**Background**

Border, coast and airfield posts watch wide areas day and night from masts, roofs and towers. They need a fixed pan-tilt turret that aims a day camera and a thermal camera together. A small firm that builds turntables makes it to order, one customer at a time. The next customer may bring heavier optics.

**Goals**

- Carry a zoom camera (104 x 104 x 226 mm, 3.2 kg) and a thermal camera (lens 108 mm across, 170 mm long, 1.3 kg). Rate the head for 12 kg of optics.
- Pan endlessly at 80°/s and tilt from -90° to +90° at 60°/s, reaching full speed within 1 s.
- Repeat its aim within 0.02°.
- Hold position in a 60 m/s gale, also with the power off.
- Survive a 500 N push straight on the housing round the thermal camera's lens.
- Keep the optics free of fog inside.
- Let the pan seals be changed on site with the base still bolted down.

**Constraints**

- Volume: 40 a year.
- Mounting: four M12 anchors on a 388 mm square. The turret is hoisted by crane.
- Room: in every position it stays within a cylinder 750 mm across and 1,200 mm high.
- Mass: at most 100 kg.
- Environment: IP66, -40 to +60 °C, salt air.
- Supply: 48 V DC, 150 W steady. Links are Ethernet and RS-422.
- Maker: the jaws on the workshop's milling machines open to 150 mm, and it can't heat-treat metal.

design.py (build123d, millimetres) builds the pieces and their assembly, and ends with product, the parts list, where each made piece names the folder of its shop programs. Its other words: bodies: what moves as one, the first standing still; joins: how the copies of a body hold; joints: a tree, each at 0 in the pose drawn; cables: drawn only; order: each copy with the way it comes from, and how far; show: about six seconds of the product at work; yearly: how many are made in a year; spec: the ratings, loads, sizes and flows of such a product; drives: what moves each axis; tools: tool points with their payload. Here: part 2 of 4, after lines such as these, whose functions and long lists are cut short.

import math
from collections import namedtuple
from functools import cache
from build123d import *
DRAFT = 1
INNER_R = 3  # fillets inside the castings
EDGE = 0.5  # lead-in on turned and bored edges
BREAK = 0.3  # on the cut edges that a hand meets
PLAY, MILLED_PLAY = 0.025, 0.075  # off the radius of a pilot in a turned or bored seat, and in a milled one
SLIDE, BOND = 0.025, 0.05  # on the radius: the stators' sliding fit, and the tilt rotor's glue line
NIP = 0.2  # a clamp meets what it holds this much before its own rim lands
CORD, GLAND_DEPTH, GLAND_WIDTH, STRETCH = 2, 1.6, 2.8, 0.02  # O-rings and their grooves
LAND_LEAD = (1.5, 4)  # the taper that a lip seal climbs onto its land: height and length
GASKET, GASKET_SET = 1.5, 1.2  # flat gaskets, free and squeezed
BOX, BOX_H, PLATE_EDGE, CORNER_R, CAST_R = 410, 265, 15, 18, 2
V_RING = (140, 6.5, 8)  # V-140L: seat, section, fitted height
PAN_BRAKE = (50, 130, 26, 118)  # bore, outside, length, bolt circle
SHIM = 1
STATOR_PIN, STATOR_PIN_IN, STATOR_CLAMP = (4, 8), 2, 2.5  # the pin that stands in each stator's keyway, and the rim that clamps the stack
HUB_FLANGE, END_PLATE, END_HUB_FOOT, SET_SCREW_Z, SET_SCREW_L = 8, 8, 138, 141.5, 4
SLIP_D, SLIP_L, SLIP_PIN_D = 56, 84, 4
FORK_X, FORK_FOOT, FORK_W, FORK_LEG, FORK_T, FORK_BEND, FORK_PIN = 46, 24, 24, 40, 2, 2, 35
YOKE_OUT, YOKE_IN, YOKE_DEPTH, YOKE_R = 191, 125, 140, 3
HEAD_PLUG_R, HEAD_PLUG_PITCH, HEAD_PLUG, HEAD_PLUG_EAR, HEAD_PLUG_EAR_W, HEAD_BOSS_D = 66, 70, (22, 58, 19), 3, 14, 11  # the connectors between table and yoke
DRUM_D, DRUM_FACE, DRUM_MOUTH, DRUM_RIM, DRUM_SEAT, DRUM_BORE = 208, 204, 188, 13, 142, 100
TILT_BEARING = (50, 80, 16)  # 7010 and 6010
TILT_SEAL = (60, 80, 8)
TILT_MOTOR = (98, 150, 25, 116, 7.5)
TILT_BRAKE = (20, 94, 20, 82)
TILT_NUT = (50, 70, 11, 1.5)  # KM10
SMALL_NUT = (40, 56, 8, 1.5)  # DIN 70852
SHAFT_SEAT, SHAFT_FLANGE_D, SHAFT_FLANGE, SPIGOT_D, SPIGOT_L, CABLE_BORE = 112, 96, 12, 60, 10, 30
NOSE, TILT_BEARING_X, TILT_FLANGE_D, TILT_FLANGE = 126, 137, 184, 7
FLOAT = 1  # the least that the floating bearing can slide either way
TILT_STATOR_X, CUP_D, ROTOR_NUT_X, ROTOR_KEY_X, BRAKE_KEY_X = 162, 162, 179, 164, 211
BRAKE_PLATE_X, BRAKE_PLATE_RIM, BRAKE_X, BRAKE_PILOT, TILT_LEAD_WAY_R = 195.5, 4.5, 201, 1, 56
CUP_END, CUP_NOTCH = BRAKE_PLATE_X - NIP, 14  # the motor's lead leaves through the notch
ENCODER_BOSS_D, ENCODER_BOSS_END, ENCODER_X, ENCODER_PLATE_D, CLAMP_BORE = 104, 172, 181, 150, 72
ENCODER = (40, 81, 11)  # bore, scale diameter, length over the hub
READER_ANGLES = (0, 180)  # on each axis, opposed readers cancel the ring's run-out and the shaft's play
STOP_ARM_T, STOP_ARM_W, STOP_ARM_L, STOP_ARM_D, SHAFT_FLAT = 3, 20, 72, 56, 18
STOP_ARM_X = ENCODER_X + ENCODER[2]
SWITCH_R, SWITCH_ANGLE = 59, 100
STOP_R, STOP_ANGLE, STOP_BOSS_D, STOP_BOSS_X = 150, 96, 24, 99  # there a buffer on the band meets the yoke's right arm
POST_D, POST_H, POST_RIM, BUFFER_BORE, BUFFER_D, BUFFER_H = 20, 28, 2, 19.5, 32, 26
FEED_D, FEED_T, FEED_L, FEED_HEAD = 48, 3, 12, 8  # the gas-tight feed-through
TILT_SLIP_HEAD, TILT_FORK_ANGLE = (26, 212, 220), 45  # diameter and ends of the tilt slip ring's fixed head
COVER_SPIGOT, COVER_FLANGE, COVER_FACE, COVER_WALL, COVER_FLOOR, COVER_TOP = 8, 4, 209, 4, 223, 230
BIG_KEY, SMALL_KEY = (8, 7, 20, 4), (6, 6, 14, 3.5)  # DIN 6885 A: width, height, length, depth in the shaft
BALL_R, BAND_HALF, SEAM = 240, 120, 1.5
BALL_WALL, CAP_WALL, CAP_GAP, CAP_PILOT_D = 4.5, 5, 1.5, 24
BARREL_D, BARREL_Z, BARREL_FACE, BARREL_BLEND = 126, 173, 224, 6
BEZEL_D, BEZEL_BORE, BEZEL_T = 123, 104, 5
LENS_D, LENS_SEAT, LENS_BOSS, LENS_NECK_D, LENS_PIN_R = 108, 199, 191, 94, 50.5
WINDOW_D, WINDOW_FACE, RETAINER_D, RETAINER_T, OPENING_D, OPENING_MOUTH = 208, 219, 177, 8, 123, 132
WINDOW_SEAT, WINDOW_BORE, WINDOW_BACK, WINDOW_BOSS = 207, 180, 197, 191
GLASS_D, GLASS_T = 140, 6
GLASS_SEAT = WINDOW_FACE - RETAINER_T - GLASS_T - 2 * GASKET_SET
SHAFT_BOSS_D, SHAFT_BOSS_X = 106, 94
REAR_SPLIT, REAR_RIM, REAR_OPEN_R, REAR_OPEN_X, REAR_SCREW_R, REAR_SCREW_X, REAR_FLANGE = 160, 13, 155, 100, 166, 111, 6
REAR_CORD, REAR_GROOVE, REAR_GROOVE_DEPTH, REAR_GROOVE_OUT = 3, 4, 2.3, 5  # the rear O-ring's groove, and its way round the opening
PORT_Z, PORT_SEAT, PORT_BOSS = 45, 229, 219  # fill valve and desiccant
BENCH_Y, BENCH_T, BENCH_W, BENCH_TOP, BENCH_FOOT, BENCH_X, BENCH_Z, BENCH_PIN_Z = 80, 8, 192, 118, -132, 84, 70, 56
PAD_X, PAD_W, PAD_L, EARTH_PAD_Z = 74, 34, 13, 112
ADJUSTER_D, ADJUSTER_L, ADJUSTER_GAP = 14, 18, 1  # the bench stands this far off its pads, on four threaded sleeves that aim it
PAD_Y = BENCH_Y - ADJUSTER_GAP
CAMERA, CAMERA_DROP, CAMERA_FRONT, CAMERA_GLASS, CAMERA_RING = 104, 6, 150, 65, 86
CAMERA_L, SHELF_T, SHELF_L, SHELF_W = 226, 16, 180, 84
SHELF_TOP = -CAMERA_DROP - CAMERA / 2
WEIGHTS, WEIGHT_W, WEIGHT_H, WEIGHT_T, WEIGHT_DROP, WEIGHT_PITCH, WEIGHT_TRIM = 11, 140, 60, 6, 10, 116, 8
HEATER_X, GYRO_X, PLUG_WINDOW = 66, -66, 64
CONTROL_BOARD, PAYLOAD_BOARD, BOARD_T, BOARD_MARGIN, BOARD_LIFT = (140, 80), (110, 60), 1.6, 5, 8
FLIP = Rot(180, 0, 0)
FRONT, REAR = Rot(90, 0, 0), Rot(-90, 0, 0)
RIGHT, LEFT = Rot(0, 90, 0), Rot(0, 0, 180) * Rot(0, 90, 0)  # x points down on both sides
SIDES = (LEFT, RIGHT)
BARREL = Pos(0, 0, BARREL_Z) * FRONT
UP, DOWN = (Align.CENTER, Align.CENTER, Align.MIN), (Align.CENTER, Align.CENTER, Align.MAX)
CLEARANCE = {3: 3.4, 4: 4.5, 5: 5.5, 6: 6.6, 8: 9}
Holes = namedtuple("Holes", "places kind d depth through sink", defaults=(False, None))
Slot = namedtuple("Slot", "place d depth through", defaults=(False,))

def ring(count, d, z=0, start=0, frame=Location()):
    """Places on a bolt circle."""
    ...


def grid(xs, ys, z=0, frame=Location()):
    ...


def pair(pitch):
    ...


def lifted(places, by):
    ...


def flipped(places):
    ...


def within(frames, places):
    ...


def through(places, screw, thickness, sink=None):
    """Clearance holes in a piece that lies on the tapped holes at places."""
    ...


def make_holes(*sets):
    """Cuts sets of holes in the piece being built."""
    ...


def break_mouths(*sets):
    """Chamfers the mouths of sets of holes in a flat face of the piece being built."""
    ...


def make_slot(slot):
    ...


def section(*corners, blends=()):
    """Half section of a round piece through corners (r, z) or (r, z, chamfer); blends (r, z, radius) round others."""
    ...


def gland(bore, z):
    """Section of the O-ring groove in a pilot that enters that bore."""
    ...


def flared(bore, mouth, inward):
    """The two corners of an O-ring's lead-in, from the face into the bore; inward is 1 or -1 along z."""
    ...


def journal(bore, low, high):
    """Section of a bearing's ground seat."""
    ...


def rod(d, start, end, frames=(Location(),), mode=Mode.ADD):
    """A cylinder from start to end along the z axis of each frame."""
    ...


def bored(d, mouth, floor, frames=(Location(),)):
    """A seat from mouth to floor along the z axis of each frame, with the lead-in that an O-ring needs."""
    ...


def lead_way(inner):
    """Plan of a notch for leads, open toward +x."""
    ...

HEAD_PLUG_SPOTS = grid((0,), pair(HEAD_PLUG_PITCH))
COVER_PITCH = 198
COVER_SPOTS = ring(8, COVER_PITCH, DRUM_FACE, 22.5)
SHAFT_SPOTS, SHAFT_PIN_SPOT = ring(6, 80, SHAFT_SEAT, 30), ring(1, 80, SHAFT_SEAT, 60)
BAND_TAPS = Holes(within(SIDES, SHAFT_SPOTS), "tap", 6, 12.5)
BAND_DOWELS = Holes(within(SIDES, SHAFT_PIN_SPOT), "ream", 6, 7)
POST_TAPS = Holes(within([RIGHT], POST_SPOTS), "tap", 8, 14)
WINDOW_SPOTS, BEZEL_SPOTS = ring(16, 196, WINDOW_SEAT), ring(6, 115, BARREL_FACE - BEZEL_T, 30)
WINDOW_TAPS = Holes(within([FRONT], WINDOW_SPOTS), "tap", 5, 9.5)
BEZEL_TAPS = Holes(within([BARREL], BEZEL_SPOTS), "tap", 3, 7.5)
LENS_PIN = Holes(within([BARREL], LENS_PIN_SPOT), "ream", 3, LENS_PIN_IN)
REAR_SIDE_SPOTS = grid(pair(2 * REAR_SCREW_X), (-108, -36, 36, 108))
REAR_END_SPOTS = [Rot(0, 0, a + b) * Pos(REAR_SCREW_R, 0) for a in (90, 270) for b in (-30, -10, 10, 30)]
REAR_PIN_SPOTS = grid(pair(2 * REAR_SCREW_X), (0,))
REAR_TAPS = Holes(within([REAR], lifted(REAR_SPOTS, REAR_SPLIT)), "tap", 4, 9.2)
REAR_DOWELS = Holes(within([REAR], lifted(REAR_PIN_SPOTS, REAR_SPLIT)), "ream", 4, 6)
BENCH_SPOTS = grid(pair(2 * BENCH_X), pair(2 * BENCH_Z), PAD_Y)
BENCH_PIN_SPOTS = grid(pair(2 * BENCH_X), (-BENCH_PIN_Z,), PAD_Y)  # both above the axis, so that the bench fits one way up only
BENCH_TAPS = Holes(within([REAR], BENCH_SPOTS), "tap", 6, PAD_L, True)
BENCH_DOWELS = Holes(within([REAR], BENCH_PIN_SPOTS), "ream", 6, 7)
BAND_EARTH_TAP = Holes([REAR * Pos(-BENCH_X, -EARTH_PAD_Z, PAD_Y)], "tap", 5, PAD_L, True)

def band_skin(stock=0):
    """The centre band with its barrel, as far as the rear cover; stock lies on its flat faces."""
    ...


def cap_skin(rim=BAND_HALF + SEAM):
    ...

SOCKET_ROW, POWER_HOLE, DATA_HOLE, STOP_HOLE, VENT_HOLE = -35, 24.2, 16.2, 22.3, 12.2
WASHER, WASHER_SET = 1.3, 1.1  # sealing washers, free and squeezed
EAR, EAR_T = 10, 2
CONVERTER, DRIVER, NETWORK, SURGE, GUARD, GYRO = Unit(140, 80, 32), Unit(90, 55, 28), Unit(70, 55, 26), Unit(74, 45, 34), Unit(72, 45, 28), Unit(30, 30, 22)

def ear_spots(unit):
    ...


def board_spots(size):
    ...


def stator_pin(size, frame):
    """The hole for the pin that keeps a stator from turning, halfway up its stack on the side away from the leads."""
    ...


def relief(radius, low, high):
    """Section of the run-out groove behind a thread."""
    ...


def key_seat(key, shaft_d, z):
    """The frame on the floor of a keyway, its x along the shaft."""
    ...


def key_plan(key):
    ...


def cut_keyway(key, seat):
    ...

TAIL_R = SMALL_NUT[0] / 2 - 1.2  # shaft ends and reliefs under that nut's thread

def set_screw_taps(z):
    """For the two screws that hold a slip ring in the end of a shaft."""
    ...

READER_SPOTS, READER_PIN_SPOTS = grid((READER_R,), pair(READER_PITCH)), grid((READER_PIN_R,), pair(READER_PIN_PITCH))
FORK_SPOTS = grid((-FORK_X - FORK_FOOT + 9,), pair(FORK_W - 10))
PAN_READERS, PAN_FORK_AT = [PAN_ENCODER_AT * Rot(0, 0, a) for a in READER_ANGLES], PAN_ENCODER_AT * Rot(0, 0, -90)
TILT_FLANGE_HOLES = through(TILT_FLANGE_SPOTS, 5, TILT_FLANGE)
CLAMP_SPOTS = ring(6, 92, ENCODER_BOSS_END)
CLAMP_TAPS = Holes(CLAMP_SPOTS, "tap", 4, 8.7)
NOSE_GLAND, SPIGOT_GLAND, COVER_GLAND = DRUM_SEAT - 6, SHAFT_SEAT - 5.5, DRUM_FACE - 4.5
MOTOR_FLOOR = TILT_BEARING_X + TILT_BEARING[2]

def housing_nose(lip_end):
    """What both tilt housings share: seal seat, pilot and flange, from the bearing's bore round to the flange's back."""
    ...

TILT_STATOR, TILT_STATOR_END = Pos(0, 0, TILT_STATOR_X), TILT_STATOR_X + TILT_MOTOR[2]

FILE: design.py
TILT_STATOR_PIN = stator_pin(TILT_MOTOR, TILT_STATOR * Pos(0, 0, TILT_MOTOR[2] / 2))
CUP_TAPS = Holes(ring(8, (CUP_D + TILT_MOTOR[1]) / 2, CUP_END, 22.5), "tap", 3, 6.5)


def motor_housing_section():
    stator = TILT_MOTOR[1] / 2 + SLIDE
    return section(*housing_nose(TILT_BEARING_X - FLOAT), (CUP_D / 2, DRUM_SEAT + TILT_FLANGE), (CUP_D / 2, CUP_END, EDGE), (stator, CUP_END, EDGE), (stator, TILT_STATOR_X),
                   (stator - 2, TILT_STATOR_X), (stator - 2, MOTOR_FLOOR), (TILT_BEARING[1] / 2, MOTOR_FLOOR, EDGE))


def make_motor_housing():
    with BuildPart() as housing:
        revolve(motor_housing_section(), Axis.Z)
        revolve(gland(DRUM_BORE, NOSE_GLAND), Axis.Z, mode=Mode.SUBTRACT)
        extrude(Pos(0, 0, CUP_END) * lead_way(TILT_LEAD_WAY_R), -CUP_NOTCH, mode=Mode.SUBTRACT)
        make_holes(TILT_FLANGE_HOLES, CUP_TAPS, TILT_STATOR_PIN)
    return housing.part


TILT_BRAKE_SPOTS = ring(3, TILT_BRAKE[3], BRAKE_X, 60)
BRAKE_PLATE_HOLES = (through(lifted(CUP_TAPS.places, NIP), 3, BRAKE_PLATE_RIM), Holes(TILT_BRAKE_SPOTS, "tap", 4, BRAKE_X - BRAKE_PLATE_X, True))


def brake_plate_section():
    bore, brake, pilot, rim, top = TILT_BRAKE[0] / 2 + 8, TILT_BRAKE[1] / 2 + PLAY, TILT_MOTOR[1] / 2 + SLIDE - MILLED_PLAY, BRAKE_PLATE_X + BRAKE_PLATE_RIM, BRAKE_X + BRAKE_PILOT
    return section((bore, BRAKE_X, EDGE), (brake, BRAKE_X), (brake, top, 0.3), (brake + 5, top, EDGE), (brake + 5, rim), (CUP_D / 2, rim, EDGE), (CUP_D / 2, BRAKE_PLATE_X, EDGE), (pilot, BRAKE_PLATE_X),
                   (pilot, TILT_STATOR_END, EDGE), (pilot - STATOR_CLAMP, TILT_STATOR_END), (pilot - STATOR_CLAMP, BRAKE_PLATE_X), (bore, BRAKE_PLATE_X, EDGE))


def make_brake_plate():  # clamps the tilt stator, and centres the brake on the motor's housing
    with BuildPart() as plate:
        revolve(brake_plate_section(), Axis.Z)
        extrude(Pos(0, 0, TILT_STATOR_END) * lead_way(TILT_LEAD_WAY_R), BRAKE_X - TILT_STATOR_END, mode=Mode.SUBTRACT)
        make_holes(*BRAKE_PLATE_HOLES)
    return plate.part


def encoder_housing_section():
    return section(*housing_nose(TILT_BEARING_X), (ENCODER_BOSS_D / 2, DRUM_SEAT + TILT_FLANGE), (ENCODER_BOSS_D / 2, ENCODER_BOSS_END, EDGE), (TILT_BEARING[1] / 2, ENCODER_BOSS_END, EDGE))


def make_encoder_housing():
    with BuildPart() as housing:
        revolve(encoder_housing_section(), Axis.Z)
        revolve(gland(DRUM_BORE, NOSE_GLAND), Axis.Z, mode=Mode.SUBTRACT)
        make_holes(TILT_FLANGE_HOLES, CLAMP_TAPS)
    return housing.part


PAIR_END = TILT_BEARING_X + 2 * TILT_BEARING[2]
CLAMP_T = ENCODER_X - ENCODER_BOSS_END
TILT_ENCODER_AT = Pos(0, 0, ENCODER_X)
TILT_READERS = [TILT_ENCODER_AT * Rot(0, 0, a) for a in READER_ANGLES]
TILT_FORK_AT = TILT_ENCODER_AT * Rot(0, 0, 180 + TILT_FORK_ANGLE)
SWITCHES_AT = [Rot(0, 0, 180 + s * SWITCH_ANGLE) * Pos(SWITCH_R, 0, ENCODER_X) for s in (-1, 1)]
SWITCH_SPOTS = grid((-7, 1), (0,))
CLAMP_HOLES = through(CLAMP_SPOTS, 4, CLAMP_T, (8, 4.5))
ENCODER_PLATE_HOLES = (Holes(within(TILT_READERS, READER_SPOTS) + within(SWITCHES_AT, SWITCH_SPOTS), "tap", 3, CLAMP_T, True), Holes(within([TILT_FORK_AT], FORK_SPOTS), "tap", 4, CLAMP_T, True),
                       Holes(within(TILT_READERS, READER_PIN_SPOTS), "ream", 3, 4.5))


def encoder_plate_section():
    pilot, outer = TILT_BEARING[1] / 2 - PLAY, ENCODER_PLATE_D / 2
    return section((CLAMP_BORE / 2, ENCODER_X - 1, EDGE), (ENCODER[1] / 2 + 1, ENCODER_X - 1), (ENCODER[1] / 2 + 1, ENCODER_X), (outer, ENCODER_X, EDGE), (outer, ENCODER_BOSS_END, EDGE),
                   (pilot, ENCODER_BOSS_END), (pilot, PAIR_END + SHIM, EDGE), (CLAMP_BORE / 2, PAIR_END + SHIM))


def make_encoder_plate():  # also clamps the locating bearings
    with BuildPart() as plate:
        revolve(encoder_plate_section(), Axis.Z)
        make_holes(CLAMP_HOLES, *ENCODER_PLATE_HOLES)
    return plate.part


SHAFT_HOLES = (through(SHAFT_SPOTS, 6, SHAFT_FLANGE, (11, 6.5)), Holes(lifted(SHAFT_PIN_SPOT, SHAFT_FLANGE), "ream", 6.02, SHAFT_FLANGE, True))
SHAFT_START = SHAFT_SEAT - SPIGOT_L


def shaft_root():
    """What both tilt shafts share: spigot, flange, seal land and the bearing's shoulder."""
    spigot, flange, land, back = SPIGOT_D / 2 - PLAY, SHAFT_FLANGE_D / 2, TILT_SEAL[0] / 2, SHAFT_SEAT + SHAFT_FLANGE
    return [*flared(CABLE_BORE, SHAFT_START, 1)[::-1], (spigot, SHAFT_START, 2 * EDGE), (spigot, SHAFT_SEAT), (flange, SHAFT_SEAT, EDGE), (flange, back, EDGE), (land, back),
            (land, TILT_BEARING_X - LAND_LEAD[1]), (land - LAND_LEAD[0], TILT_BEARING_X), (TILT_BEARING[0] / 2, TILT_BEARING_X)]


ROTOR_KEY, BRAKE_KEY = key_seat(BIG_KEY, SMALL_NUT[0], ROTOR_KEY_X), key_seat(SMALL_KEY, TILT_BRAKE[0], BRAKE_KEY_X)
MOTOR_THREAD = (ROTOR_NUT_X + 1, ROTOR_NUT_X + SMALL_NUT[2] + 1)
MOTOR_RELIEF = (TAIL_R, ROTOR_NUT_X - 2, MOTOR_THREAD[0])
MOTOR_SHAFT_END, MOTOR_SHAFT_HOLLOW = BRAKE_X + TILT_BRAKE[2] - FLOAT, MOTOR_FLOOR - 5
MOTOR_JOURNAL = (TILT_BEARING[0], TILT_BEARING_X, MOTOR_FLOOR - 2 * EDGE)


def motor_shaft_section():
    seat, brake, step = SMALL_NUT[0] / 2, TILT_BRAKE[0] / 2 - PLAY, MOTOR_FLOOR - EDGE
    return section(*shaft_root(), (TILT_BEARING[0] / 2, step, EDGE), (seat, step), (seat, MOTOR_THREAD[1], 1.1), (brake, MOTOR_THREAD[1]), (brake, MOTOR_SHAFT_END, 2 * EDGE),
                   (0, MOTOR_SHAFT_END), (0, MOTOR_SHAFT_HOLLOW), (CABLE_BORE / 2, MOTOR_SHAFT_HOLLOW))


def make_motor_shaft():
    with BuildPart() as shaft:
        revolve(motor_shaft_section(), Axis.Z)
        revolve(journal(*MOTOR_JOURNAL), Axis.Z)
        revolve(gland(SPIGOT_D, SPIGOT_GLAND), Axis.Z, mode=Mode.SUBTRACT)
        revolve(relief(*MOTOR_RELIEF), Axis.Z, mode=Mode.SUBTRACT)
        cut_keyway(BIG_KEY, ROTOR_KEY)
        cut_keyway(SMALL_KEY, BRAKE_KEY)
        make_holes(*SHAFT_HOLES)
    return shaft.part


ARM_NUT_X = STOP_ARM_X + STOP_ARM_T
PAIR_THREAD, ARM_THREAD = (PAIR_END + 2, ENCODER_X), (ARM_NUT_X + 1, ARM_NUT_X + SMALL_NUT[2] + 1)
ENCODER_SHAFT_END = ARM_THREAD[1] + 6
PAIR_RELIEF, ARM_RELIEF = (TILT_NUT[0] / 2 - 1.2, PAIR_END - 1, PAIR_THREAD[0]), (TAIL_R, ARM_NUT_X - 1.5, ARM_THREAD[0])
PAIR_JOURNAL = (TILT_BEARING[0], TILT_BEARING_X, PAIR_RELIEF[1])
TILT_SET_TAPS = set_screw_taps(ENCODER_SHAFT_END - 3)
FEED_TAPS = Holes(flipped(ring(3, 40, SHAFT_START, 60)), "tap", 3, 6)
FEED_GLAND = SHAFT_START + 6


def encoder_shaft_section():
    seat = SMALL_NUT[0] / 2
    return section(*shaft_root(), (TILT_BEARING[0] / 2, ENCODER_X, 1.1), (seat, ENCODER_X), (seat, ARM_THREAD[1] - seat + TAIL_R), (TAIL_R, ARM_THREAD[1]),
                   (TAIL_R, ENCODER_SHAFT_END, EDGE), (CABLE_BORE / 2, ENCODER_SHAFT_END, EDGE))


def make_encoder_shaft():  # hollow for the tilt slip ring
    with BuildPart() as shaft:
        revolve(encoder_shaft_section(), Axis.Z)
        revolve(journal(*PAIR_JOURNAL), Axis.Z)
        revolve(gland(SPIGOT_D, SPIGOT_GLAND), Axis.Z, mode=Mode.SUBTRACT)
        for groove in (PAIR_RELIEF, ARM_RELIEF):
            revolve(relief(*groove), Axis.Z, mode=Mode.SUBTRACT)
        with Locations((SHAFT_FLAT, 0, STOP_ARM_X - EDGE)):  # a single flat, so that the stop arm goes on one way only
            Box(SMALL_NUT[0], SMALL_NUT[0], SMALL_NUT[0], align=(Align.MIN, Align.CENTER, Align.MIN), mode=Mode.SUBTRACT)
        make_holes(*SHAFT_HOLES, TILT_SET_TAPS, FEED_TAPS)
    return shaft.part


HUB_KEYWAY = SMALL_NUT[0] / 2 - BIG_KEY[3] + BIG_KEY[1] + 0.3
ROTOR_END = TILT_STATOR_END + 2


def rotor_hub_section():
    bore, rotor, boss, shoulder = SMALL_NUT[0] / 2 + 1.5 * PLAY, TILT_MOTOR[0] / 2 - BOND, TILT_BEARING[0] / 2 + 4, TILT_STATOR_X - 2
    return section((bore, MOTOR_FLOOR, 3 * EDGE), (boss, MOTOR_FLOOR, EDGE), (boss, shoulder - 3), (rotor + 3, shoulder - 3, EDGE), (rotor + 3, shoulder), (rotor, shoulder),
                   (rotor, ROTOR_END, EDGE), (rotor - 4, ROTOR_END, EDGE), (rotor - 4, ROTOR_NUT_X), (bore, ROTOR_NUT_X, EDGE))


def make_rotor_hub():  # of steel, so that it shrinks and grows with the rotor that is glued on it
    with BuildPart() as hub:
        revolve(rotor_hub_section(), Axis.Z)
        with Locations((0, 0, MOTOR_FLOOR)):
            Box(HUB_KEYWAY, BIG_KEY[0], ROTOR_NUT_X - MOTOR_FLOOR, align=(Align.MIN, Align.CENTER, Align.MIN), mode=Mode.SUBTRACT)
    return hub.part


def stop_arm_bore():
    with BuildSketch() as bore:
        Circle(SMALL_NUT[0] / 2 + 0.05)
        with Locations((SHAFT_FLAT + 0.05, 0)):
            Rectangle(STOP_ARM_D, STOP_ARM_D, align=(Align.MAX, Align.CENTER), mode=Mode.INTERSECT)
    return bore.sketch


def make_stop_arm():  # stops the drive at the limit sensors, and touches nothing
    with BuildPart() as arm:
        with BuildSketch() as outline:
            Circle(STOP_ARM_D / 2)
            Rectangle(STOP_ARM_L, STOP_ARM_W, align=(Align.MAX, Align.CENTER))
            fillet([v for v in outline.vertices() if abs(abs(v.Y) - STOP_ARM_W / 2) < 0.01 and v.X > -STOP_ARM_D], STOP_ARM_W / 2)
            fillet(outline.vertices().group_by(Axis.X)[0], 2)
            add(stop_arm_bore(), mode=Mode.SUBTRACT)
        extrude(amount=STOP_ARM_T)
    return arm.part


def stop_post_section():
    bore, post, neck = CLEARANCE[8] / 2, POST_D / 2, POST_H - POST_RIM
    return section((bore, 0), (post, 0, EDGE), (post, neck), (post + POST_RIM, neck), (post + POST_RIM, POST_H, EDGE), (bore, POST_H))


def make_stop_post():  # its rim keeps the buffer on
    with BuildPart() as post:
        revolve(stop_post_section(), Axis.Z)
    return post.part


CAP_SPOTS = ring(4, 172, COVER_FACE)
COVER_JACKING_TAPS = Holes(ring(4, COVER_PITCH, DRUM_FACE + COVER_FLANGE, 45), "tap", 4, COVER_FLANGE, True)  # its own screws, turned into these, lift it off its O-ring
TILT_COVER_HOLES = (through(COVER_SPOTS, 4, COVER_FLANGE), Holes(CAP_SPOTS, "tap", 4, 8.2), COVER_JACKING_TAPS)
CAP_PILOT_X = COVER_TOP - 3


def tilt_cover_section():
    pilot, outer, inner, foot = DRUM_MOUTH / 2 - MILLED_PLAY, DRUM_D / 2, CUP_D / 2 + 1, DRUM_FACE - COVER_SPIGOT
    dish, flange, shoulder, knee = TILT_BRAKE[1] / 2 + 3, DRUM_FACE + COVER_FLANGE, inner - 10, COVER_FLOOR - 8
    return section(
        (0, COVER_FLOOR), (dish, COVER_FLOOR), (shoulder - 2, knee), (shoulder, COVER_FACE - COVER_WALL), (inner, COVER_FACE - COVER_WALL), (inner, foot, EDGE), (pilot, foot, 2 * EDGE),
        (pilot, DRUM_FACE), (outer, DRUM_FACE, EDGE), (outer, flange, EDGE), (pilot, flange), (pilot, COVER_FACE), (shoulder + COVER_WALL, COVER_FACE), (shoulder + 2, knee + 3),
        (dish + 1, COVER_FLOOR + COVER_WALL), (CAP_PILOT_D / 2 + 8, COVER_TOP), (CAP_PILOT_D / 2, COVER_TOP, EDGE), (CAP_PILOT_D / 2, CAP_PILOT_X - EDGE), (0, CAP_PILOT_X - EDGE))


def make_tilt_cover():
    with BuildPart() as cover:
        revolve(tilt_cover_section(), Axis.Z)
        revolve(gland(DRUM_MOUTH, COVER_GLAND), Axis.Z, mode=Mode.SUBTRACT)
        make_holes(*TILT_COVER_HOLES)
    return cover.part


CAP_GRIP, CAP_BOSS_D = 5, 15
CAP_HOLES = through(CAP_SPOTS, 4, 18, (8, 18 - CAP_GRIP))
CAP_NOTCH_W, CAP_NOTCH_X = YOKE_DEPTH + 2 * CAP_GAP, YOKE_OUT + CAP_GAP


@cache
def cap_room():
    with BuildPart() as room:
        with Locations(Rot(0, 0, 20)):
            Sphere(BALL_R - CAP_WALL)
        with Locations(*CAP_SPOTS):  # bosses for the screws
            Cone(CAP_BOSS_D / 2, CAP_BOSS_D / 2 + 1, BALL_R - COVER_FACE, align=UP, mode=Mode.SUBTRACT)
        with Locations((0, 0, COVER_TOP + EDGE)):  # and for the pilot that centres it on the tilt cover
            Cone(CAP_PILOT_D / 2 + 2, CAP_PILOT_D / 2 + 3, BALL_R - COVER_TOP, align=UP, mode=Mode.SUBTRACT)
        fillet([e for e in room.edges() if e.is_closed and e.center().Z > COVER_FACE + 1 and abs((e @ 0).length - BALL_R + CAP_WALL) < 0.01], CAST_R)
    return room.part


def make_side_cap():
    with BuildPart() as cap:
        add(cap_skin())
        add(cap_room(), mode=Mode.SUBTRACT)
        revolve(section((0, CAP_PILOT_X), (CAP_PILOT_D / 2 - 2 * PLAY, CAP_PILOT_X, EDGE), (CAP_PILOT_D / 2 - 2 * PLAY, COVER_TOP + 1), (0, COVER_TOP + 1)), Axis.Z)
        Box(BALL_R, CAP_NOTCH_W, CAP_NOTCH_X, align=(Align.MIN, Align.CENTER, Align.MIN), mode=Mode.SUBTRACT)  # where the arm comes in
        make_holes(CAP_HOLES)
    return cap.part


# ---------------------------------------------------------------- ball


def rear_opening(by=0):
    with BuildSketch() as opening:
        Circle(REAR_OPEN_R + by)
        Rectangle(2 * (REAR_OPEN_X + by), 2 * BALL_R, mode=Mode.INTERSECT)
        fillet(opening.vertices(), 12 + by)
    return opening.sketch


def pad_plan(reach):
    """The four pads for the optical bench and the one for the earth screw, from their tips out to reach."""
    with BuildSketch() as plan:
        with GridLocations(reach + PAD_X, BENCH_Z + BENCH_PIN_Z, 2, 2):
            RectangleRounded(reach - PAD_X, PAD_W, 8)
        with Locations((-(reach + PAD_X) / 2, -EARTH_PAD_Z)):
            RectangleRounded(reach - PAD_X, PAD_W / 2, 8)
    return plan.sketch


@cache
def band_room():
    """The camera chamber."""
    with BuildPart() as room:
        with Locations(RIGHT * Rot(0, 0, 20)):
            Sphere(BALL_R - BALL_WALL)
        with Locations((0, REAR_SPLIT - REAR_RIM, 0)):
            Box(2 * (BAND_HALF - BALL_WALL), 2 * BALL_R, 2 * BALL_R, align=(Align.CENTER, Align.MAX, Align.CENTER), mode=Mode.INTERSECT)
        fillet([e for face in room.faces().filter_by(GeomType.PLANE) for e in face.edges()], INNER_R)
        rod(WINDOW_D + 2 * BALL_WALL + 1, WINDOW_BOSS, BALL_R, [FRONT], Mode.SUBTRACT)
        rod(BARREL_D - 2 * BALL_WALL - 1, 0, LENS_BOSS, [BARREL * Rot(0, 0, -90)])
        rod(BARREL_D + 16, LENS_BOSS, BALL_R, [BARREL], Mode.SUBTRACT)
        rod(SHAFT_BOSS_D, SHAFT_BOSS_X, BAND_HALF, SIDES, Mode.SUBTRACT)
        extrude(REAR * Pos(0, 0, REAR_SPLIT - REAR_RIM) * rear_opening(), REAR_RIM)
        extrude(REAR * Pos(0, 0, PAD_Y) * pad_plan(BAND_HALF + 8), -PAD_L, mode=Mode.SUBTRACT)
        rod(STOP_BOSS_D, STOP_BOSS_X - BAND_HALF, 0, POST_TAPS.places, Mode.SUBTRACT)
    return room.part

def make_centre_band():
    with BuildPart() as band:
        add(band_skin())
        add(band_room(), mode=Mode.SUBTRACT)
        rod(WINDOW_D + 2 * 0.2, WINDOW_SEAT, BALL_R, [FRONT], Mode.SUBTRACT)
        bored(WINDOW_BORE, WINDOW_SEAT, WINDOW_BOSS, [FRONT])
        rod(BEZEL_D + 2 * 0.1, BARREL_FACE - BEZEL_T, BARREL_FACE, [BARREL], Mode.SUBTRACT)
        bored(LENS_D, BARREL_FACE - BEZEL_T, LENS_SEAT, [BARREL])
        rod(LENS_NECK_D, LENS_BOSS - 2, LENS_SEAT, [BARREL], Mode.SUBTRACT)
        rod(SHAFT_FLANGE_D + 1, SHAFT_SEAT, BAND_HALF, SIDES, Mode.SUBTRACT)
        bored(SPIGOT_D, SHAFT_SEAT, SHAFT_BOSS_X, SIDES)
        with BuildSketch(REAR * Pos(0, 0, REAR_SPLIT)):
            add(rear_opening(REAR_GROOVE_OUT + REAR_GROOVE / 2))
            add(rear_opening(REAR_GROOVE_OUT - REAR_GROOVE / 2), mode=Mode.SUBTRACT)
        extrude(amount=-REAR_GROOVE_DEPTH, mode=Mode.SUBTRACT)
        make_holes(BAND_TAPS, BAND_DOWELS, POST_TAPS, WINDOW_TAPS, BEZEL_TAPS, LENS_PIN, REAR_TAPS, REAR_DOWELS, BENCH_TAPS, BENCH_DOWELS, BAND_EARTH_TAP)
    return band.part


REAR_GRIP, REAR_BOSS_D, PORT_D, PORT_BOSS_D = 4, 13, 36, 44  # a 24 socket spanner enters the ports
REAR_COVER_HOLES = [through(lifted(spots, REAR_SPLIT), 4, rise, (8, rise - REAR_GRIP)) for spots, rise in ((REAR_SIDE_SPOTS, 52), (REAR_END_SPOTS, 18))]
REAR_PINS = flipped(lifted(REAR_PIN_SPOTS, REAR_SPLIT))
REAR_PIN_HOLE, REAR_PIN_SLOT = Holes(REAR_PINS[:1], "ream", 4.05, 7), Slot(REAR_PINS[1], 4, 7)
VALVE_TAP, DRYER_TAP = (Holes([Pos(0, s * PORT_Z, PORT_SEAT)], "tap", d, PORT_SEAT - PORT_BOSS, True) for s, d in ((1, 10), (-1, 20)))
PORTS = VALVE_TAP.places + DRYER_TAP.places


REAR_LEAN = math.tan(math.radians(DRAFT))


def rear_dome(radius, side, lean, rim):
    """A slice of the ball beyond the rim, its sides drafted; z points to the rear."""
    with BuildPart() as dome:
        Sphere(radius)
        with BuildSketch(Plane.XZ):
            low, high = side + (REAR_SPLIT - rim) * lean, side - (BALL_R + 1 - REAR_SPLIT) * lean
            Polygon((-low, rim), (low, rim), (high, BALL_R + 1), (-high, BALL_R + 1), align=None)
        extrude(amount=BALL_R + 1, both=True, mode=Mode.INTERSECT)
    return dome.part


def rear_cover_skin(rim=REAR_SPLIT):
    return rear_dome(BALL_R, BAND_HALF, REAR_LEAN, rim)


def rear_cover_room(rim=REAR_SPLIT):
    with BuildPart() as room:
        add(rear_dome(BALL_R - BALL_WALL, BAND_HALF - BALL_WALL - EDGE, 2 * REAR_LEAN, REAR_SPLIT + REAR_FLANGE))
        extrude(Pos(0, 0, rim) * rear_opening(), REAR_SPLIT + REAR_FLANGE - rim)
        with Locations(*lifted(REAR_END_SPOTS, rim)):
            Cone(REAR_BOSS_D / 2, REAR_BOSS_D / 2 + 2, BALL_R - rim, align=UP, mode=Mode.SUBTRACT)
        for spots, top in ((REAR_SIDE_SPOTS, BALL_R), (REAR_PIN_SPOTS, REAR_SPLIT + 2 * REAR_PIN_HOLE.depth)):  # ribs on the side walls
            with BuildSketch(Plane.XY.offset(rim)):
                with Locations(*[p * Pos(math.copysign(REAR_BOSS_D / 2, p.position.X), 0) for p in spots]):
                    SlotCenterToCenter(REAR_BOSS_D, REAR_BOSS_D)
            extrude(amount=top - rim, taper=-DRAFT, mode=Mode.SUBTRACT)
        with Locations(*lifted(PORTS, PORT_BOSS - PORT_SEAT)):
            Cone(PORT_BOSS_D / 2, PORT_BOSS_D / 2 + 1, BALL_R - PORT_BOSS, align=UP, mode=Mode.SUBTRACT)
    return room.part


def make_rear_cover():
    with BuildPart() as cover:
        add(rear_cover_skin())
        chamfer(cover.faces().sort_by(Axis.Z)[0].edges(), BREAK)
        add(rear_cover_room(), mode=Mode.SUBTRACT)
        rod(PORT_D, 0, BALL_R - PORT_SEAT, PORTS, Mode.SUBTRACT)
        make_holes(*REAR_COVER_HOLES, REAR_PIN_HOLE, VALVE_TAP, DRYER_TAP)
        make_slot(REAR_PIN_SLOT)
    return cover.part


WINDOW_T, RETAINER_SEAT = WINDOW_FACE - WINDOW_SEAT, WINDOW_FACE - RETAINER_T
RETAINER_SPOTS = ring(12, 166, RETAINER_SEAT)
WINDOW_HOLES = through(WINDOW_SPOTS, 5, WINDOW_T, (9, 8))
JACKING_TAPS = Holes([Rot(0, 0, 90 + a) * Pos(98, 0, WINDOW_FACE) for a in (-105, -35, 35, 105)], "tap", 4, WINDOW_T, True)
RETAINER_TAPS = Holes(RETAINER_SPOTS, "tap", 4, 7.7)
RETAINER_HOLES = through(RETAINER_SPOTS, 4, RETAINER_T, (7.8, 4.3))
BEZEL_HOLES = through(BEZEL_SPOTS, 3, BEZEL_T, (5.9, 3.1))
WINDOW_GLAND, LENS_GLAND = WINDOW_SEAT - 5, BARREL_FACE - BEZEL_T - 4.5


def window_flange_section():
    outer, pilot, recess, glass = WINDOW_D / 2, WINDOW_BORE / 2 - MILLED_PLAY, RETAINER_D / 2 + 0.2, GLASS_D / 2 + 0.2
    return section((recess, WINDOW_FACE, EDGE), (outer, WINDOW_FACE, EDGE), (outer, WINDOW_SEAT, EDGE), (pilot, WINDOW_SEAT), (pilot, WINDOW_BACK, 2 * EDGE),
                   (OPENING_D / 2, WINDOW_BACK, EDGE), (OPENING_D / 2, GLASS_SEAT), (glass, GLASS_SEAT), (glass, RETAINER_SEAT, EDGE), (recess, RETAINER_SEAT))


def make_window_flange():
    with BuildPart() as flange:
        revolve(window_flange_section(), Axis.Z)
        revolve(gland(WINDOW_BORE, WINDOW_GLAND), Axis.Z, mode=Mode.SUBTRACT)
        make_holes(WINDOW_HOLES, JACKING_TAPS, RETAINER_TAPS)
        break_mouths(WINDOW_HOLES, JACKING_TAPS)
    return flange.part


def window_retainer_section():
    return section((OPENING_MOUTH / 2, WINDOW_FACE), (RETAINER_D / 2, WINDOW_FACE, 0.3), (RETAINER_D / 2, RETAINER_SEAT, EDGE), (OPENING_D / 2, RETAINER_SEAT), (OPENING_D / 2, RETAINER_SEAT + 2))


def make_window_retainer():
    with BuildPart() as retainer:
        revolve(window_retainer_section(), Axis.Z)
        make_holes(RETAINER_HOLES)
        break_mouths(RETAINER_HOLES)
    return retainer.part


def make_window_gasket():  # one on each side of the glass
    with BuildPart() as gasket:
        with BuildSketch():
            Circle(GLASS_D / 2)
            Circle(OPENING_D / 2 + 1, mode=Mode.SUBTRACT)
        extrude(amount=GASKET)
    return gasket.part


def thermal_bezel_section():
    seat, land = BARREL_FACE - BEZEL_T, LENS_D / 2 - MILLED_PLAY
    return section((BEZEL_BORE / 2, BARREL_FACE, EDGE), (BEZEL_D / 2, BARREL_FACE, 0.3), (BEZEL_D / 2, seat + NIP, EDGE), (land, seat + NIP), (land, seat), (BEZEL_BORE / 2, seat))


def make_thermal_bezel():
    with BuildPart() as bezel:
        revolve(thermal_bezel_section(), Axis.Z)
        make_holes(BEZEL_HOLES)
        break_mouths(BEZEL_HOLES)
    return bezel.part


# The bench is drawn with z toward the rear and y down.
BENCH_BACK, SHELF_MID = BENCH_Y + BENCH_T, -SHELF_TOP + SHELF_T / 2
SHELF_PITCH = 33
SHELF_SPOTS, SHELF_PIN_SPOTS = grid((-SHELF_PITCH, 0, SHELF_PITCH), (SHELF_MID,), BENCH_Y), grid(pair(SHELF_PITCH), (SHELF_MID,), BENCH_Y)
WEIGHT_SPOTS = grid(pair(WEIGHT_PITCH), (SHELF_MID,), BENCH_BACK)
PAYLOAD_AT, HEATER_AT, GYRO_AT = Pos(0, -82, BENCH_BACK), Pos(HEATER_X, 0, BENCH_BACK), Pos(GYRO_X, 0, BENCH_BACK) * Rot(0, 0, 90)
HEATER_SIDE, HEATER_T, HEATER_PITCH, HEATER_HOLE = 50, 24, 40, 44
HEATER_SPOTS = grid(pair(HEATER_PITCH), pair(HEATER_PITCH))
PAYLOAD_SPOTS = within([PAYLOAD_AT], board_spots(PAYLOAD_BOARD))
BENCH_PINS = lifted(BENCH_PIN_SPOTS, ADJUSTER_GAP + BENCH_T) + lifted(SHELF_PIN_SPOTS, BENCH_T)
SHELF_SCREW_HOLES, BENCH_PIN_HOLES = through(SHELF_SPOTS, 6, BENCH_T), Holes(BENCH_PINS[::2], "ream", 6.05, BENCH_T, True)
BENCH_SLOTS = [Slot(p, 6, BENCH_T, True) for p in BENCH_PINS[1::2]]
BENCH_THREADS = (Holes(lifted(BENCH_SPOTS, ADJUSTER_GAP + BENCH_T), "tap", ADJUSTER_D, BENCH_T, True), Holes(WEIGHT_SPOTS, "tap", 6, BENCH_T, True),
                 Holes(PAYLOAD_SPOTS + within([HEATER_AT], HEATER_SPOTS) + within([GYRO_AT], ear_spots(GYRO)), "tap", 3, BENCH_T, True))


def bench_outline():
    with BuildSketch() as outline:
        with Locations((0, -(BENCH_TOP + BENCH_FOOT) / 2)):
            Rectangle(BENCH_W, BENCH_TOP - BENCH_FOOT)
        chamfer(outline.vertices(), 32)
        fillet(outline.vertices(), 8)
    return outline.sketch


def make_optical_bench():
    with BuildPart() as bench:
        with BuildSketch(Plane.XY.offset(BENCH_Y)):
            add(bench_outline())
            with Locations((0, CAMERA_DROP)):
                RectangleRounded(PLUG_WINDOW, PLUG_WINDOW, 10, mode=Mode.SUBTRACT)
            with Locations((HEATER_X, 0)):
                Circle(HEATER_HOLE / 2, mode=Mode.SUBTRACT)
        extrude(amount=BENCH_T)
        make_holes(SHELF_SCREW_HOLES, BENCH_PIN_HOLES, *BENCH_THREADS)
        for slot in BENCH_SLOTS:
            make_slot(slot)
    return bench.part


CAMERA_PITCH = 64
CAMERA_SPOTS = flipped(grid(pair(CAMERA_PITCH), (-80, 50), SHELF_TOP))
SHELF_HOLES = (through(CAMERA_SPOTS, 5, SHELF_T, (9.5, 6)), Holes(within([REAR], SHELF_SPOTS), "tap", 6, 14), Holes(within([REAR], SHELF_PIN_SPOTS), "ream", 6, 7))
CAMERA_DOWELS = Holes(grid((CAMERA_PITCH / 2,), (-62, 32), SHELF_TOP), "ream", 4, 7)
SHELF_WINDOW_Y = BENCH_Y - SHELF_L / 2 - 6


def shelf_window():
    with BuildSketch() as window:
        with Locations((0, SHELF_WINDOW_Y)):
            RectangleRounded(SHELF_W - 40, SHELF_L - 50, 12)
    return window.sketch


def make_camera_shelf():
    with BuildPart() as shelf:
        with BuildSketch(Plane.XY.offset(SHELF_TOP)):
            with Locations((0, BENCH_Y - SHELF_L / 2)):
                Rectangle(SHELF_W, SHELF_L)
            fillet(vertices().group_by(Axis.Y)[0], 8)
            add(shelf_window(), mode=Mode.SUBTRACT)
        extrude(amount=-SHELF_T)
        make_holes(*SHELF_HOLES, CAMERA_DOWELS)
    return shelf.part


def make_counterweight():  # plates are added or slid in their slots to trim the balance
    with BuildPart() as weight:
        with BuildSketch():
            with Locations((0, WEIGHT_DROP)):
                RectangleRounded(WEIGHT_W, WEIGHT_H, WEIGHT_T)
            RectangleRounded(2 * SHELF_PITCH + 12, WEIGHT_TRIM + 12, 5, mode=Mode.SUBTRACT)  # room for the shelf's screws and their driver
            with GridLocations(WEIGHT_PITCH, 0, 2, 1):
                SlotCenterToCenter(WEIGHT_TRIM, CLEARANCE[6], rotation=90, mode=Mode.SUBTRACT)
        extrude(amount=WEIGHT_T)
    return weight.part


# ---------------------------------------------------------------- bought parts


@cache
def cap_screw(d, length):
    """ISO 4762."""
    head, key = {3: (5.5, 2.5), 4: (7, 3), 5: (8.5, 4), 6: (10, 5), 8: (13, 6)}[d]
    with BuildPart() as screw:
        revolve(section((0, d), (head / 2, d, d / 10), (head / 2, 0), (d / 2, 0), (d / 2, -length, min(0.12 * d, 0.6)), (0, -length)), Axis.Z)
        with BuildSketch(Plane.XY.offset(d)):
            RegularPolygon(key / 2, 6, major_radius=False)
        extrude(amount=-0.55 * d, mode=Mode.SUBTRACT)
    return screw.part


@cache
def button_screw(length):
    """ISO 7380, M4."""
    with BuildPart() as screw:
        with BuildSketch(Plane.XZ):
            with BuildLine():
                Polyline((3.8, 0.3), (3.8, 0), (2, 0), (2, 0.5 - length), (1.5, -length), (0, -length), (0, 2.2), (1.6, 2.2))
                RadiusArc((1.6, 2.2), (3.8, 0.3), 4.4)
            make_face()
        revolve(axis=Axis.Z)
        with BuildSketch(Plane.XY.offset(2.2)):
            RegularPolygon(1.25, 6, major_radius=False)
        extrude(amount=-1.4, mode=Mode.SUBTRACT)
    return screw.part


def turned(*corners):
    with BuildPart() as piece:
        revolve(section(*corners), Axis.Z)
    return piece.part


def make_set_screw():
    with BuildPart() as screw:
        revolve(section((0, 0), (1.5, 0), (1.5, -SET_SCREW_L, 0.4), (0, -SET_SCREW_L)), Axis.Z)
        with BuildSketch():
            RegularPolygon(0.75, 6, major_radius=False)
        extrude(amount=-2, mode=Mode.SUBTRACT)
    return screw.part


@cache
def dowel(d, length):
    return turned((0, 0), (d / 2, 0, d / 10), (d / 2, length, d / 10), (0, length))


@cache
def o_ring(bore):
    """The ring for a pilot in that bore, stretched into its groove."""
    with BuildPart() as seal:
        Torus(bore / 2 - GLAND_DEPTH + CORD / 2, CORD / 2)
    return seal.part


def make_rear_o_ring():
    way_round = Pos(0, 0, REAR_CORD / 2) * rear_opening(REAR_GROOVE_OUT).face().outer_wire()
    with BuildPart() as seal:
        with BuildSketch(Plane(way_round @ 0, z_dir=way_round % 0)):
            Circle(REAR_CORD / 2)
        sweep(path=way_round)
    return seal.part


def make_v_ring():
    """Its back lies on z = 0; its lip points outward and up. It is drawn a little into the collar that it is stretched on, and into the face that it runs on."""
    seat, c, h = V_RING
    r, bore = seat / 2, seat / 2 * (1 - STRETCH)
    return turned((bore, 0), (r + c, 0), (r + c, 0.45 * h), (r + 0.3 * c, 0.6 * h), (r + 1.2 * c, h - 0.9), (r + 1.1 * c, h + 0.2), (bore, 0.7 * h))


@cache
def parallel_key(key):
    with BuildPart() as bar:
        extrude(key_plan(key), key[1])
    return bar.part


@cache
def standoff(d, length, stud, flats):
    with BuildPart() as post:
        with BuildSketch():
            RegularPolygon(flats / 2, 6, major_radius=False, rotation=30)
        extrude(amount=length)
        rod(d, -stud, 0)
        rod(d, length - min(2 * d, length - 2), length, mode=Mode.SUBTRACT)
    return post.part


@cache
def lock_nut(size):
    thread, outside, width, _ = size
    face = thread / 2 + (outside - thread) / 4
    with BuildPart() as nut:
        revolve(section((thread / 2, 0), (face, 0), (outside / 2, width / 4), (outside / 2, width, EDGE), (thread / 2, width)), Axis.Z)
        with PolarLocations(outside / 2, 4, 45):
            Box(outside / 14, outside / 11, width, align=UP, mode=Mode.SUBTRACT)
    return nut.part


def bearing_circle(size):
    """Radius of the balls' path, and of a ball."""
    return (size[0] + size[1]) / 4, (size[1] - size[0]) * 0.15


def bearing_ring(size, inner, outer):
    path, ball = bearing_circle(size)
    with BuildPart() as race:
        with BuildSketch(Plane.XZ):
            with Locations(((inner + outer) / 2, size[2] / 2)):
                Rectangle(outer - inner, size[2])
            chamfer(vertices(), 0.8)
            with Locations((path, size[2] / 2)):
                Circle(ball + 0.05, mode=Mode.SUBTRACT)
        revolve(axis=Axis.Z)
    return race.part


@cache
def inner_ring(size):
    path, ball = bearing_circle(size)
    return bearing_ring(size, size[0] / 2, path - 0.6 * ball)


@cache
def outer_ring(size):
    path, ball = bearing_circle(size)
    return bearing_ring(size, path + 0.6 * ball, size[1] / 2)


@cache
def bearing_balls(size):
    path, ball = bearing_circle(size)
    with BuildPart() as balls:
        with Locations((0, 0, size[2] / 2)):
            Cylinder(path + ball / 5, ball)
            Cylinder(path - ball / 5, ball, mode=Mode.SUBTRACT)
            with PolarLocations(path, 16, 5):
                Sphere(ball)
    return balls.part


@cache
def lip_seal(size):
    """Its closed back lies on z = 0; the open side, packed with grease, faces the weather, so that water presses the lip shut."""
    r, room, w = size[0] / 2, (size[1] - size[0]) / 2, size[2]
    case = [(0.93, 0), (1, 0.1), (1, 0.9), (0.93, 1), (0.76, 1), (0.72, 0.95), (0.72, 0.28)]
    lip = [(0.3, 0.28), (0.25, 0.42), (0.3, 0.56), (0.4, 0.62), (0.36, 0.88), (0.23, 0.95), (0, 0.66), (0.2, 0.28), (0.22, 0)]
    return turned(*[(r + a * room, b * w) for a, b in case], *[(r + a * w, b * w) for a, b in lip])


def stator_stack(size):
    with BuildPart() as stack:
        rod(size[1], 0, size[2])
        rod(size[3], 0, size[2], mode=Mode.SUBTRACT)
        with PolarLocations(size[3] / 2, 36):
            Box(2.4, 1.2, size[2], align=UP, mode=Mode.SUBTRACT)
        with Locations((-size[1] / 2, 0)):  # its keyway
            Box(2 * STATOR_PIN_IN + 0.6, STATOR_PIN[0] + 0.05, size[2], align=UP, mode=Mode.SUBTRACT)
    return stack.part


def stator_windings(size):
    _, outside, stack, gap, tall = size
    with BuildPart() as coils:
        for face, end in ((0, -tall), (stack, stack + tall)):
            revolve(section((gap / 2 + 1.5, face), (outside / 2 - 3, face), (outside / 2 - 3, end, 2), (gap / 2 + 1.5, end, 2)), Axis.Z)
    return coils.part


def magnet_rotor(size, key=None):
    bore, _, stack, gap, _ = size
    with BuildPart() as rotor:
        revolve(section((bore / 2, -2, 0.3), (gap / 2 - 0.6, -2), (gap / 2 - 0.6, stack + 2), (bore / 2, stack + 2, 0.3)), Axis.Z)
        with Locations((0, 0, -2)), PolarLocations(gap / 2, 42):
            Box(9, 0.5, stack + 4, align=UP, mode=Mode.SUBTRACT)
        if key:
            with Locations((0, 0, -2)):
                Box(bore / 2 - key[3] + key[1] + 0.3, key[0], stack + 4, align=(Align.MIN, Align.CENTER, Align.MIN), mode=Mode.SUBTRACT)
    return rotor.part


BRAKE_SINK = 6.5


def brake_holes(size, count, screw, start):
    return through(ring(count, size[3], 0, start), screw, size[2], (2 * screw - 0.5, BRAKE_SINK))


PAN_BRAKE_HOLES, TILT_BRAKE_HOLES = brake_holes(PAN_BRAKE, 4, 5, 45), brake_holes(TILT_BRAKE, 3, 4, 60)


def brake_body(size, holes):
    """Flange, armature and coil; the disc runs in the slot between the first two."""
    hub, disc = size[0] / 2 + 8, size[3] / 2 - 5
    with BuildPart() as body:
        revolve(section((hub, 0), (size[1] / 2, 0, EDGE), (size[1] / 2, size[2], EDGE), (hub, size[2]), (hub, 7.2), (disc, 7.2), (disc, 2.8), (hub, 2.8)), Axis.Z)
        make_holes(holes)
    return body.part


def brake_disc(size, key):
    bore, hub, disc = size[0] / 2, size[0] / 2 + 7, size[3] / 2 - 6
    with BuildPart() as rotor:
        revolve(section((bore, 1, EDGE), (hub, 1), (hub, 3), (disc, 3), (disc, 7), (hub, 7), (hub, size[2], EDGE), (bore, size[2], EDGE)), Axis.Z)
        Box(bore - key[3] + key[1] + 0.3, key[0], size[2], align=(Align.MIN, Align.CENTER, Align.MIN), mode=Mode.SUBTRACT)
    return rotor.part


READER_T = 9
READER_HOLES = through(READER_SPOTS, 3, READER_T, (6, 3))


def make_encoder_ring():
    bore, scale_d, length = ENCODER
    return turned((bore / 2 + 0.01, 0, 0.3), (scale_d / 2, 0), (scale_d / 2, READER_T), (scale_d / 2 - 3, READER_T), (scale_d / 2 - 3, 3), (bore / 2 + 6, 3), (bore / 2 + 6, length), (bore / 2 + 0.01, length, 0.3))


def make_encoder_reader():
    with BuildPart() as reader:
        with Locations((ENCODER[1] / 2 + 0.2, 0)):
            Box(25, 35, READER_T, align=(Align.MIN, Align.CENTER, Align.MIN))
        make_holes(READER_HOLES, Holes(lifted(READER_PIN_SPOTS, READER_T), "drill", 3.05, READER_T, True))
    return reader.part


SWITCH_T = 9.5
SWITCH_HOLES = through(SWITCH_SPOTS, 3, SWITCH_T, (6, 3.5))


def make_limit_switch():
    with BuildPart() as switch:
        Box(26, 8, SWITCH_T, align=UP)
        make_holes(SWITCH_HOLES)
    return switch.part


def make_buffer():
    return turned((BUFFER_BORE / 2, 0), (BUFFER_D / 2, 0), (BUFFER_D / 2, BUFFER_H), (BUFFER_BORE / 2, BUFFER_H))


SLIP_TOP = END_HUB_FOOT - 4
SLIP_FOOT = SLIP_TOP - SLIP_L


def make_slip_ring_body():
    with BuildPart() as body:
        revolve(section((12.05, SLIP_TOP), (SLIP_D / 2, SLIP_TOP, 1), (SLIP_D / 2, SLIP_FOOT, 1), (0, SLIP_FOOT), (0, SLIP_FOOT + 6), (19, SLIP_FOOT + 6), (19, SLIP_TOP - 8), (12.05, SLIP_TOP - 8)), Axis.Z)
        rod(SLIP_PIN_D, SLIP_D / 2 - 2, FORK_X + 6, [PAN_FORK_AT * Pos(0, 0, FORK_PIN) * LEFT])
    return body.part


def make_slip_ring_rotor():
    stub, top = CABLE_BORE / 2 - PLAY, END_HUB_FOOT + 14
    return turned((0, top), (stub, top, EDGE), (stub, END_HUB_FOOT), (19, END_HUB_FOOT), (19, SLIP_TOP + 0.2), (12, SLIP_TOP + 0.2),
                  (12, SLIP_TOP - 8.05), (16, SLIP_TOP - 8.05), (16, SLIP_FOOT + 7), (0, SLIP_FOOT + 7))


FEED_END, FEED_FACE = SHAFT_START + FEED_L, SHAFT_START - FEED_T
FEED_HOLES = through(FEED_TAPS.places, 3, FEED_T)
FEED_SOCKETS = flipped(grid((-8, 0, 8), (0,), FEED_FACE - FEED_HEAD))


def keyed_plug(width, length, depth, frame, mode=Mode.ADD):
    """The nose of a plug, or the mouth of its socket, below a frame; one cut corner keys it."""
    with BuildSketch() as plan:
        Rectangle(width, length)
        chamfer(plan.vertices().sort_by_distance((width, length, 0))[0], width / 4)
    extrude(frame * plan.sketch, -depth, mode=mode)


def make_feed_through():
    """Its pins are sealed in glass: the tilt slip ring plugs into its outer end, the ball's leads into the inner."""
    r = CABLE_BORE / 2 - PLAY
    with BuildPart() as feed:
        revolve(section((0, FEED_FACE - FEED_HEAD), (r, FEED_FACE - FEED_HEAD, EDGE), (r, FEED_FACE), (FEED_D / 2, FEED_FACE, EDGE), (FEED_D / 2, SHAFT_START), (r, SHAFT_START),
                        (r, FEED_END, 2 * EDGE), (0, FEED_END)), Axis.Z)
        revolve(gland(CABLE_BORE, FEED_GLAND), Axis.Z, mode=Mode.SUBTRACT)
        keyed_plug(12.2, 16.2, 6, Pos(0, 0, FEED_END), Mode.SUBTRACT)
        for socket in FEED_SOCKETS:
            keyed_plug(6.5, 14, 5, socket, Mode.SUBTRACT)
        make_holes(FEED_HOLES)
    return feed.part


def make_tilt_slip_ring_sleeve():
    r, end = CABLE_BORE / 2 - PLAY, ENCODER_SHAFT_END
    with BuildPart() as sleeve:
        revolve(section((0, FEED_END + EDGE), (r, FEED_END + EDGE, 2 * EDGE), (r, end), (r + 3, end), (r + 3, end + 1.5), (6.05, end + 1.5), (6.05, end - 8), (12, end - 8),
                        (12, FEED_END + 20), (0, FEED_END + 20)), Axis.Z)
        keyed_plug(12, 16, 6 + EDGE, Pos(0, 0, FEED_END + EDGE))
    return sleeve.part


def make_tilt_slip_ring_core():
    (d, neck, top), end = TILT_SLIP_HEAD, ENCODER_SHAFT_END
    with BuildPart() as core:
        revolve(section((0, top), (d / 2, top, EDGE), (d / 2, neck - 0.3), (6, neck - 0.3), (6, end - 8.05), (9, end - 8.05), (9, FEED_END + 21), (0, FEED_END + 21)), Axis.Z)
        rod(SLIP_PIN_D, d / 2 - 2, FORK_X + 3, [TILT_FORK_AT * Pos(0, 0, FORK_PIN) * LEFT])
    return core.part


HEAD_PLUG_HOLES = through(HEAD_PLUG_SPOTS, 4, HEAD_PLUG_EAR)


def head_connector(plug):
    """Either half of the connector that mates as the yoke is lowered; its ears lie on z = 0."""
    width, length, height = HEAD_PLUG
    with BuildPart() as half:
        Box(width, length, height, align=UP)
        Box(HEAD_PLUG_EAR_W, HEAD_PLUG_PITCH + 10, HEAD_PLUG_EAR, align=UP)
        if plug:
            keyed_plug(width - 7, length - 7, 7, Pos(0, 0, height) * FLIP)
        else:
            keyed_plug(width - 6, length - 6, 7.5, Pos(0, 0, height), Mode.SUBTRACT)
        make_holes(HEAD_PLUG_HOLES)
    return half.part


LUG_W, LUG_T, LUG_END, LUG_TUBE, LUG_BARREL = 8.5, 1.7, 15.75, 4.8, 7


def make_earth_lug():
    """The wire leaves along x."""
    with BuildPart() as lug:
        with BuildSketch():
            Circle(LUG_W / 2)
            Rectangle(LUG_END - LUG_BARREL + 1, LUG_TUBE - 1, align=(Align.MIN, Align.CENTER))
            Circle(5.3 / 2, mode=Mode.SUBTRACT)
        extrude(amount=LUG_T)
        rod(LUG_TUBE, LUG_END - LUG_BARREL, LUG_END, [Pos(0, 0, LUG_TUBE / 2) * RIGHT])
        rod(3.1, LUG_END - LUG_BARREL + 1, LUG_END, [Pos(0, 0, LUG_TUBE / 2) * RIGHT], Mode.SUBTRACT)
    return lug.part


def make_adjuster():
    """Its foot stands on z = 0; a tenth of a turn moves that corner of the bench by 0.1."""
    with BuildPart() as sleeve:
        revolve(section((0, 0), (ADJUSTER_D / 2, 0, EDGE), (ADJUSTER_D / 2, ADJUSTER_L - 5), (0, ADJUSTER_L - 5)), Axis.Z)
        with BuildSketch():
            RegularPolygon(ADJUSTER_D / 2 - 1.5, 6, major_radius=False)
        extrude(amount=ADJUSTER_L)
        rod(CLEARANCE[6], 0, ADJUSTER_L, mode=Mode.SUBTRACT)
    return sleeve.part


@cache
def boxed_unit(unit, sockets):
    """A closed unit with two fixing ears and a row of sockets on top, along its +y edge."""
    with BuildPart() as case:
        Box(*unit, align=UP)
        fillet(case.edges().filter_by(Axis.Z), 2)
        Box(unit.length + 2 * EAR, unit.width - 1, EAR_T, align=UP)
        make_holes(through(ear_spots(unit), 3, EAR_T))
        with Locations((0, unit.width / 2 - 9, unit.height)), GridLocations(18, 0, sockets, 1):
            Box(15, 12, 3, align=UP)
            with Locations((0, 0, 3)):
                Box(12, 9, 8, align=DOWN, mode=Mode.SUBTRACT)
    return case.part


def panel_socket(hole, front, back):
    """A sealed fitting whose flange seats on z = 0 and whose thread passes the panel."""
    r = hole / 2 - 0.1
    with BuildPart() as fitting:
        revolve(section((0, -back), (r, -back, EDGE), (r, 0), (r + 6, 0), (r + 6, 3, EDGE), (r - 0.5, 3), (r - 0.5, front, EDGE), (r - 2, front), (r - 2, 4), (0, 4)), Axis.Z)
        with Locations((0, r - 2, 4)):  # its key
            Box(1.6, 2, front - 5, align=UP)
    return fitting.part


@cache
def hex_nut(thread, flats, height):
    with BuildPart() as nut:
        with BuildSketch():
            RegularPolygon(flats / 2, 6, major_radius=False)
            Circle(thread / 2, mode=Mode.SUBTRACT)
        extrude(amount=height)
    return nut.part


def sealing_washer(thread, outside):
    """Drawn free, about the middle of its squeezed thickness; it hugs the thread."""
    low, high = (WASHER_SET - WASHER) / 2, (WASHER_SET + WASHER) / 2
    return turned((thread / 2 - 0.1, low), (outside / 2, low), (outside / 2, high), (thread / 2 - 0.1, high))


BONDED_T, EARTH_COLLAR, EARTH_IN, EARTH_OUT = 1, 3, 12, 12


def make_earth_stud():
    """Its collar seals on z = 0, so that no thread leads through the panel's seal."""
    with BuildPart() as stud:
        rod(6, -EARTH_IN, EARTH_OUT)
        with BuildSketch():
            RegularPolygon(6.5, 6, major_radius=False)
        extrude(amount=EARTH_COLLAR)
    return stud.part


def make_bonded_seal_ring():
    return turned((4.125, 0), (5.5, 0), (5.5, BONDED_T), (4.125, BONDED_T))


def make_bonded_seal_lip():
    low, high = -0.15, BONDED_T + 0.15
    return turned((3.35, 0.3), (3.55, low), (3.75, low), (4.115, 0), (4.115, BONDED_T), (3.75, high), (3.55, high), (3.35, 0.7))


def make_stop_switch():
    r = STOP_HOLE / 2 - 0.15
    return turned((0, -40), (r - 1, -40, 1), (r - 1, -14), (r, -14), (r, 0), (r + 7, 0), (r + 7, 4, 1), (r - 3, 4), (r - 3, 12), (r + 4, 12, 1), (r + 4, 20, 4), (0, 20))


def screw_in(d, length, head, height, body=0):
    """A plug with a bonded seal under its hexagon; body: the length of a thinner tube that goes in ahead of the thread."""
    with BuildPart() as plug:
        rod(d, -length, 0)
        rod(d - 2, -length - body, 0)
        with BuildSketch():
            RegularPolygon(head / 2, 6, major_radius=False)
        extrude(amount=height - 2)
        rod(head - 3, height - 2, height)
    return plug.part


def make_window_glass():
    return turned((0, 0), (GLASS_D / 2, 0, 0.3), (GLASS_D / 2, GLASS_T, 0.3), (0, GLASS_T))


def convex_lens(d, edge, rise):
    with BuildPart() as lens:
        with BuildSketch(Plane.XZ):
            with BuildLine():
                Polyline((0, edge + rise), (0, 0), (d / 2, 0), (d / 2, edge))
                TangentArc((0, edge + rise), (d / 2, edge), tangent=(1, 0))
            make_face()
        revolve(axis=Axis.Z)
    return lens.part


THERMAL_FRONT, GERMANIUM_D, THERMAL_BACK, THERMAL_CORE = BARREL_FACE - BEZEL_T, 96, 96, 46
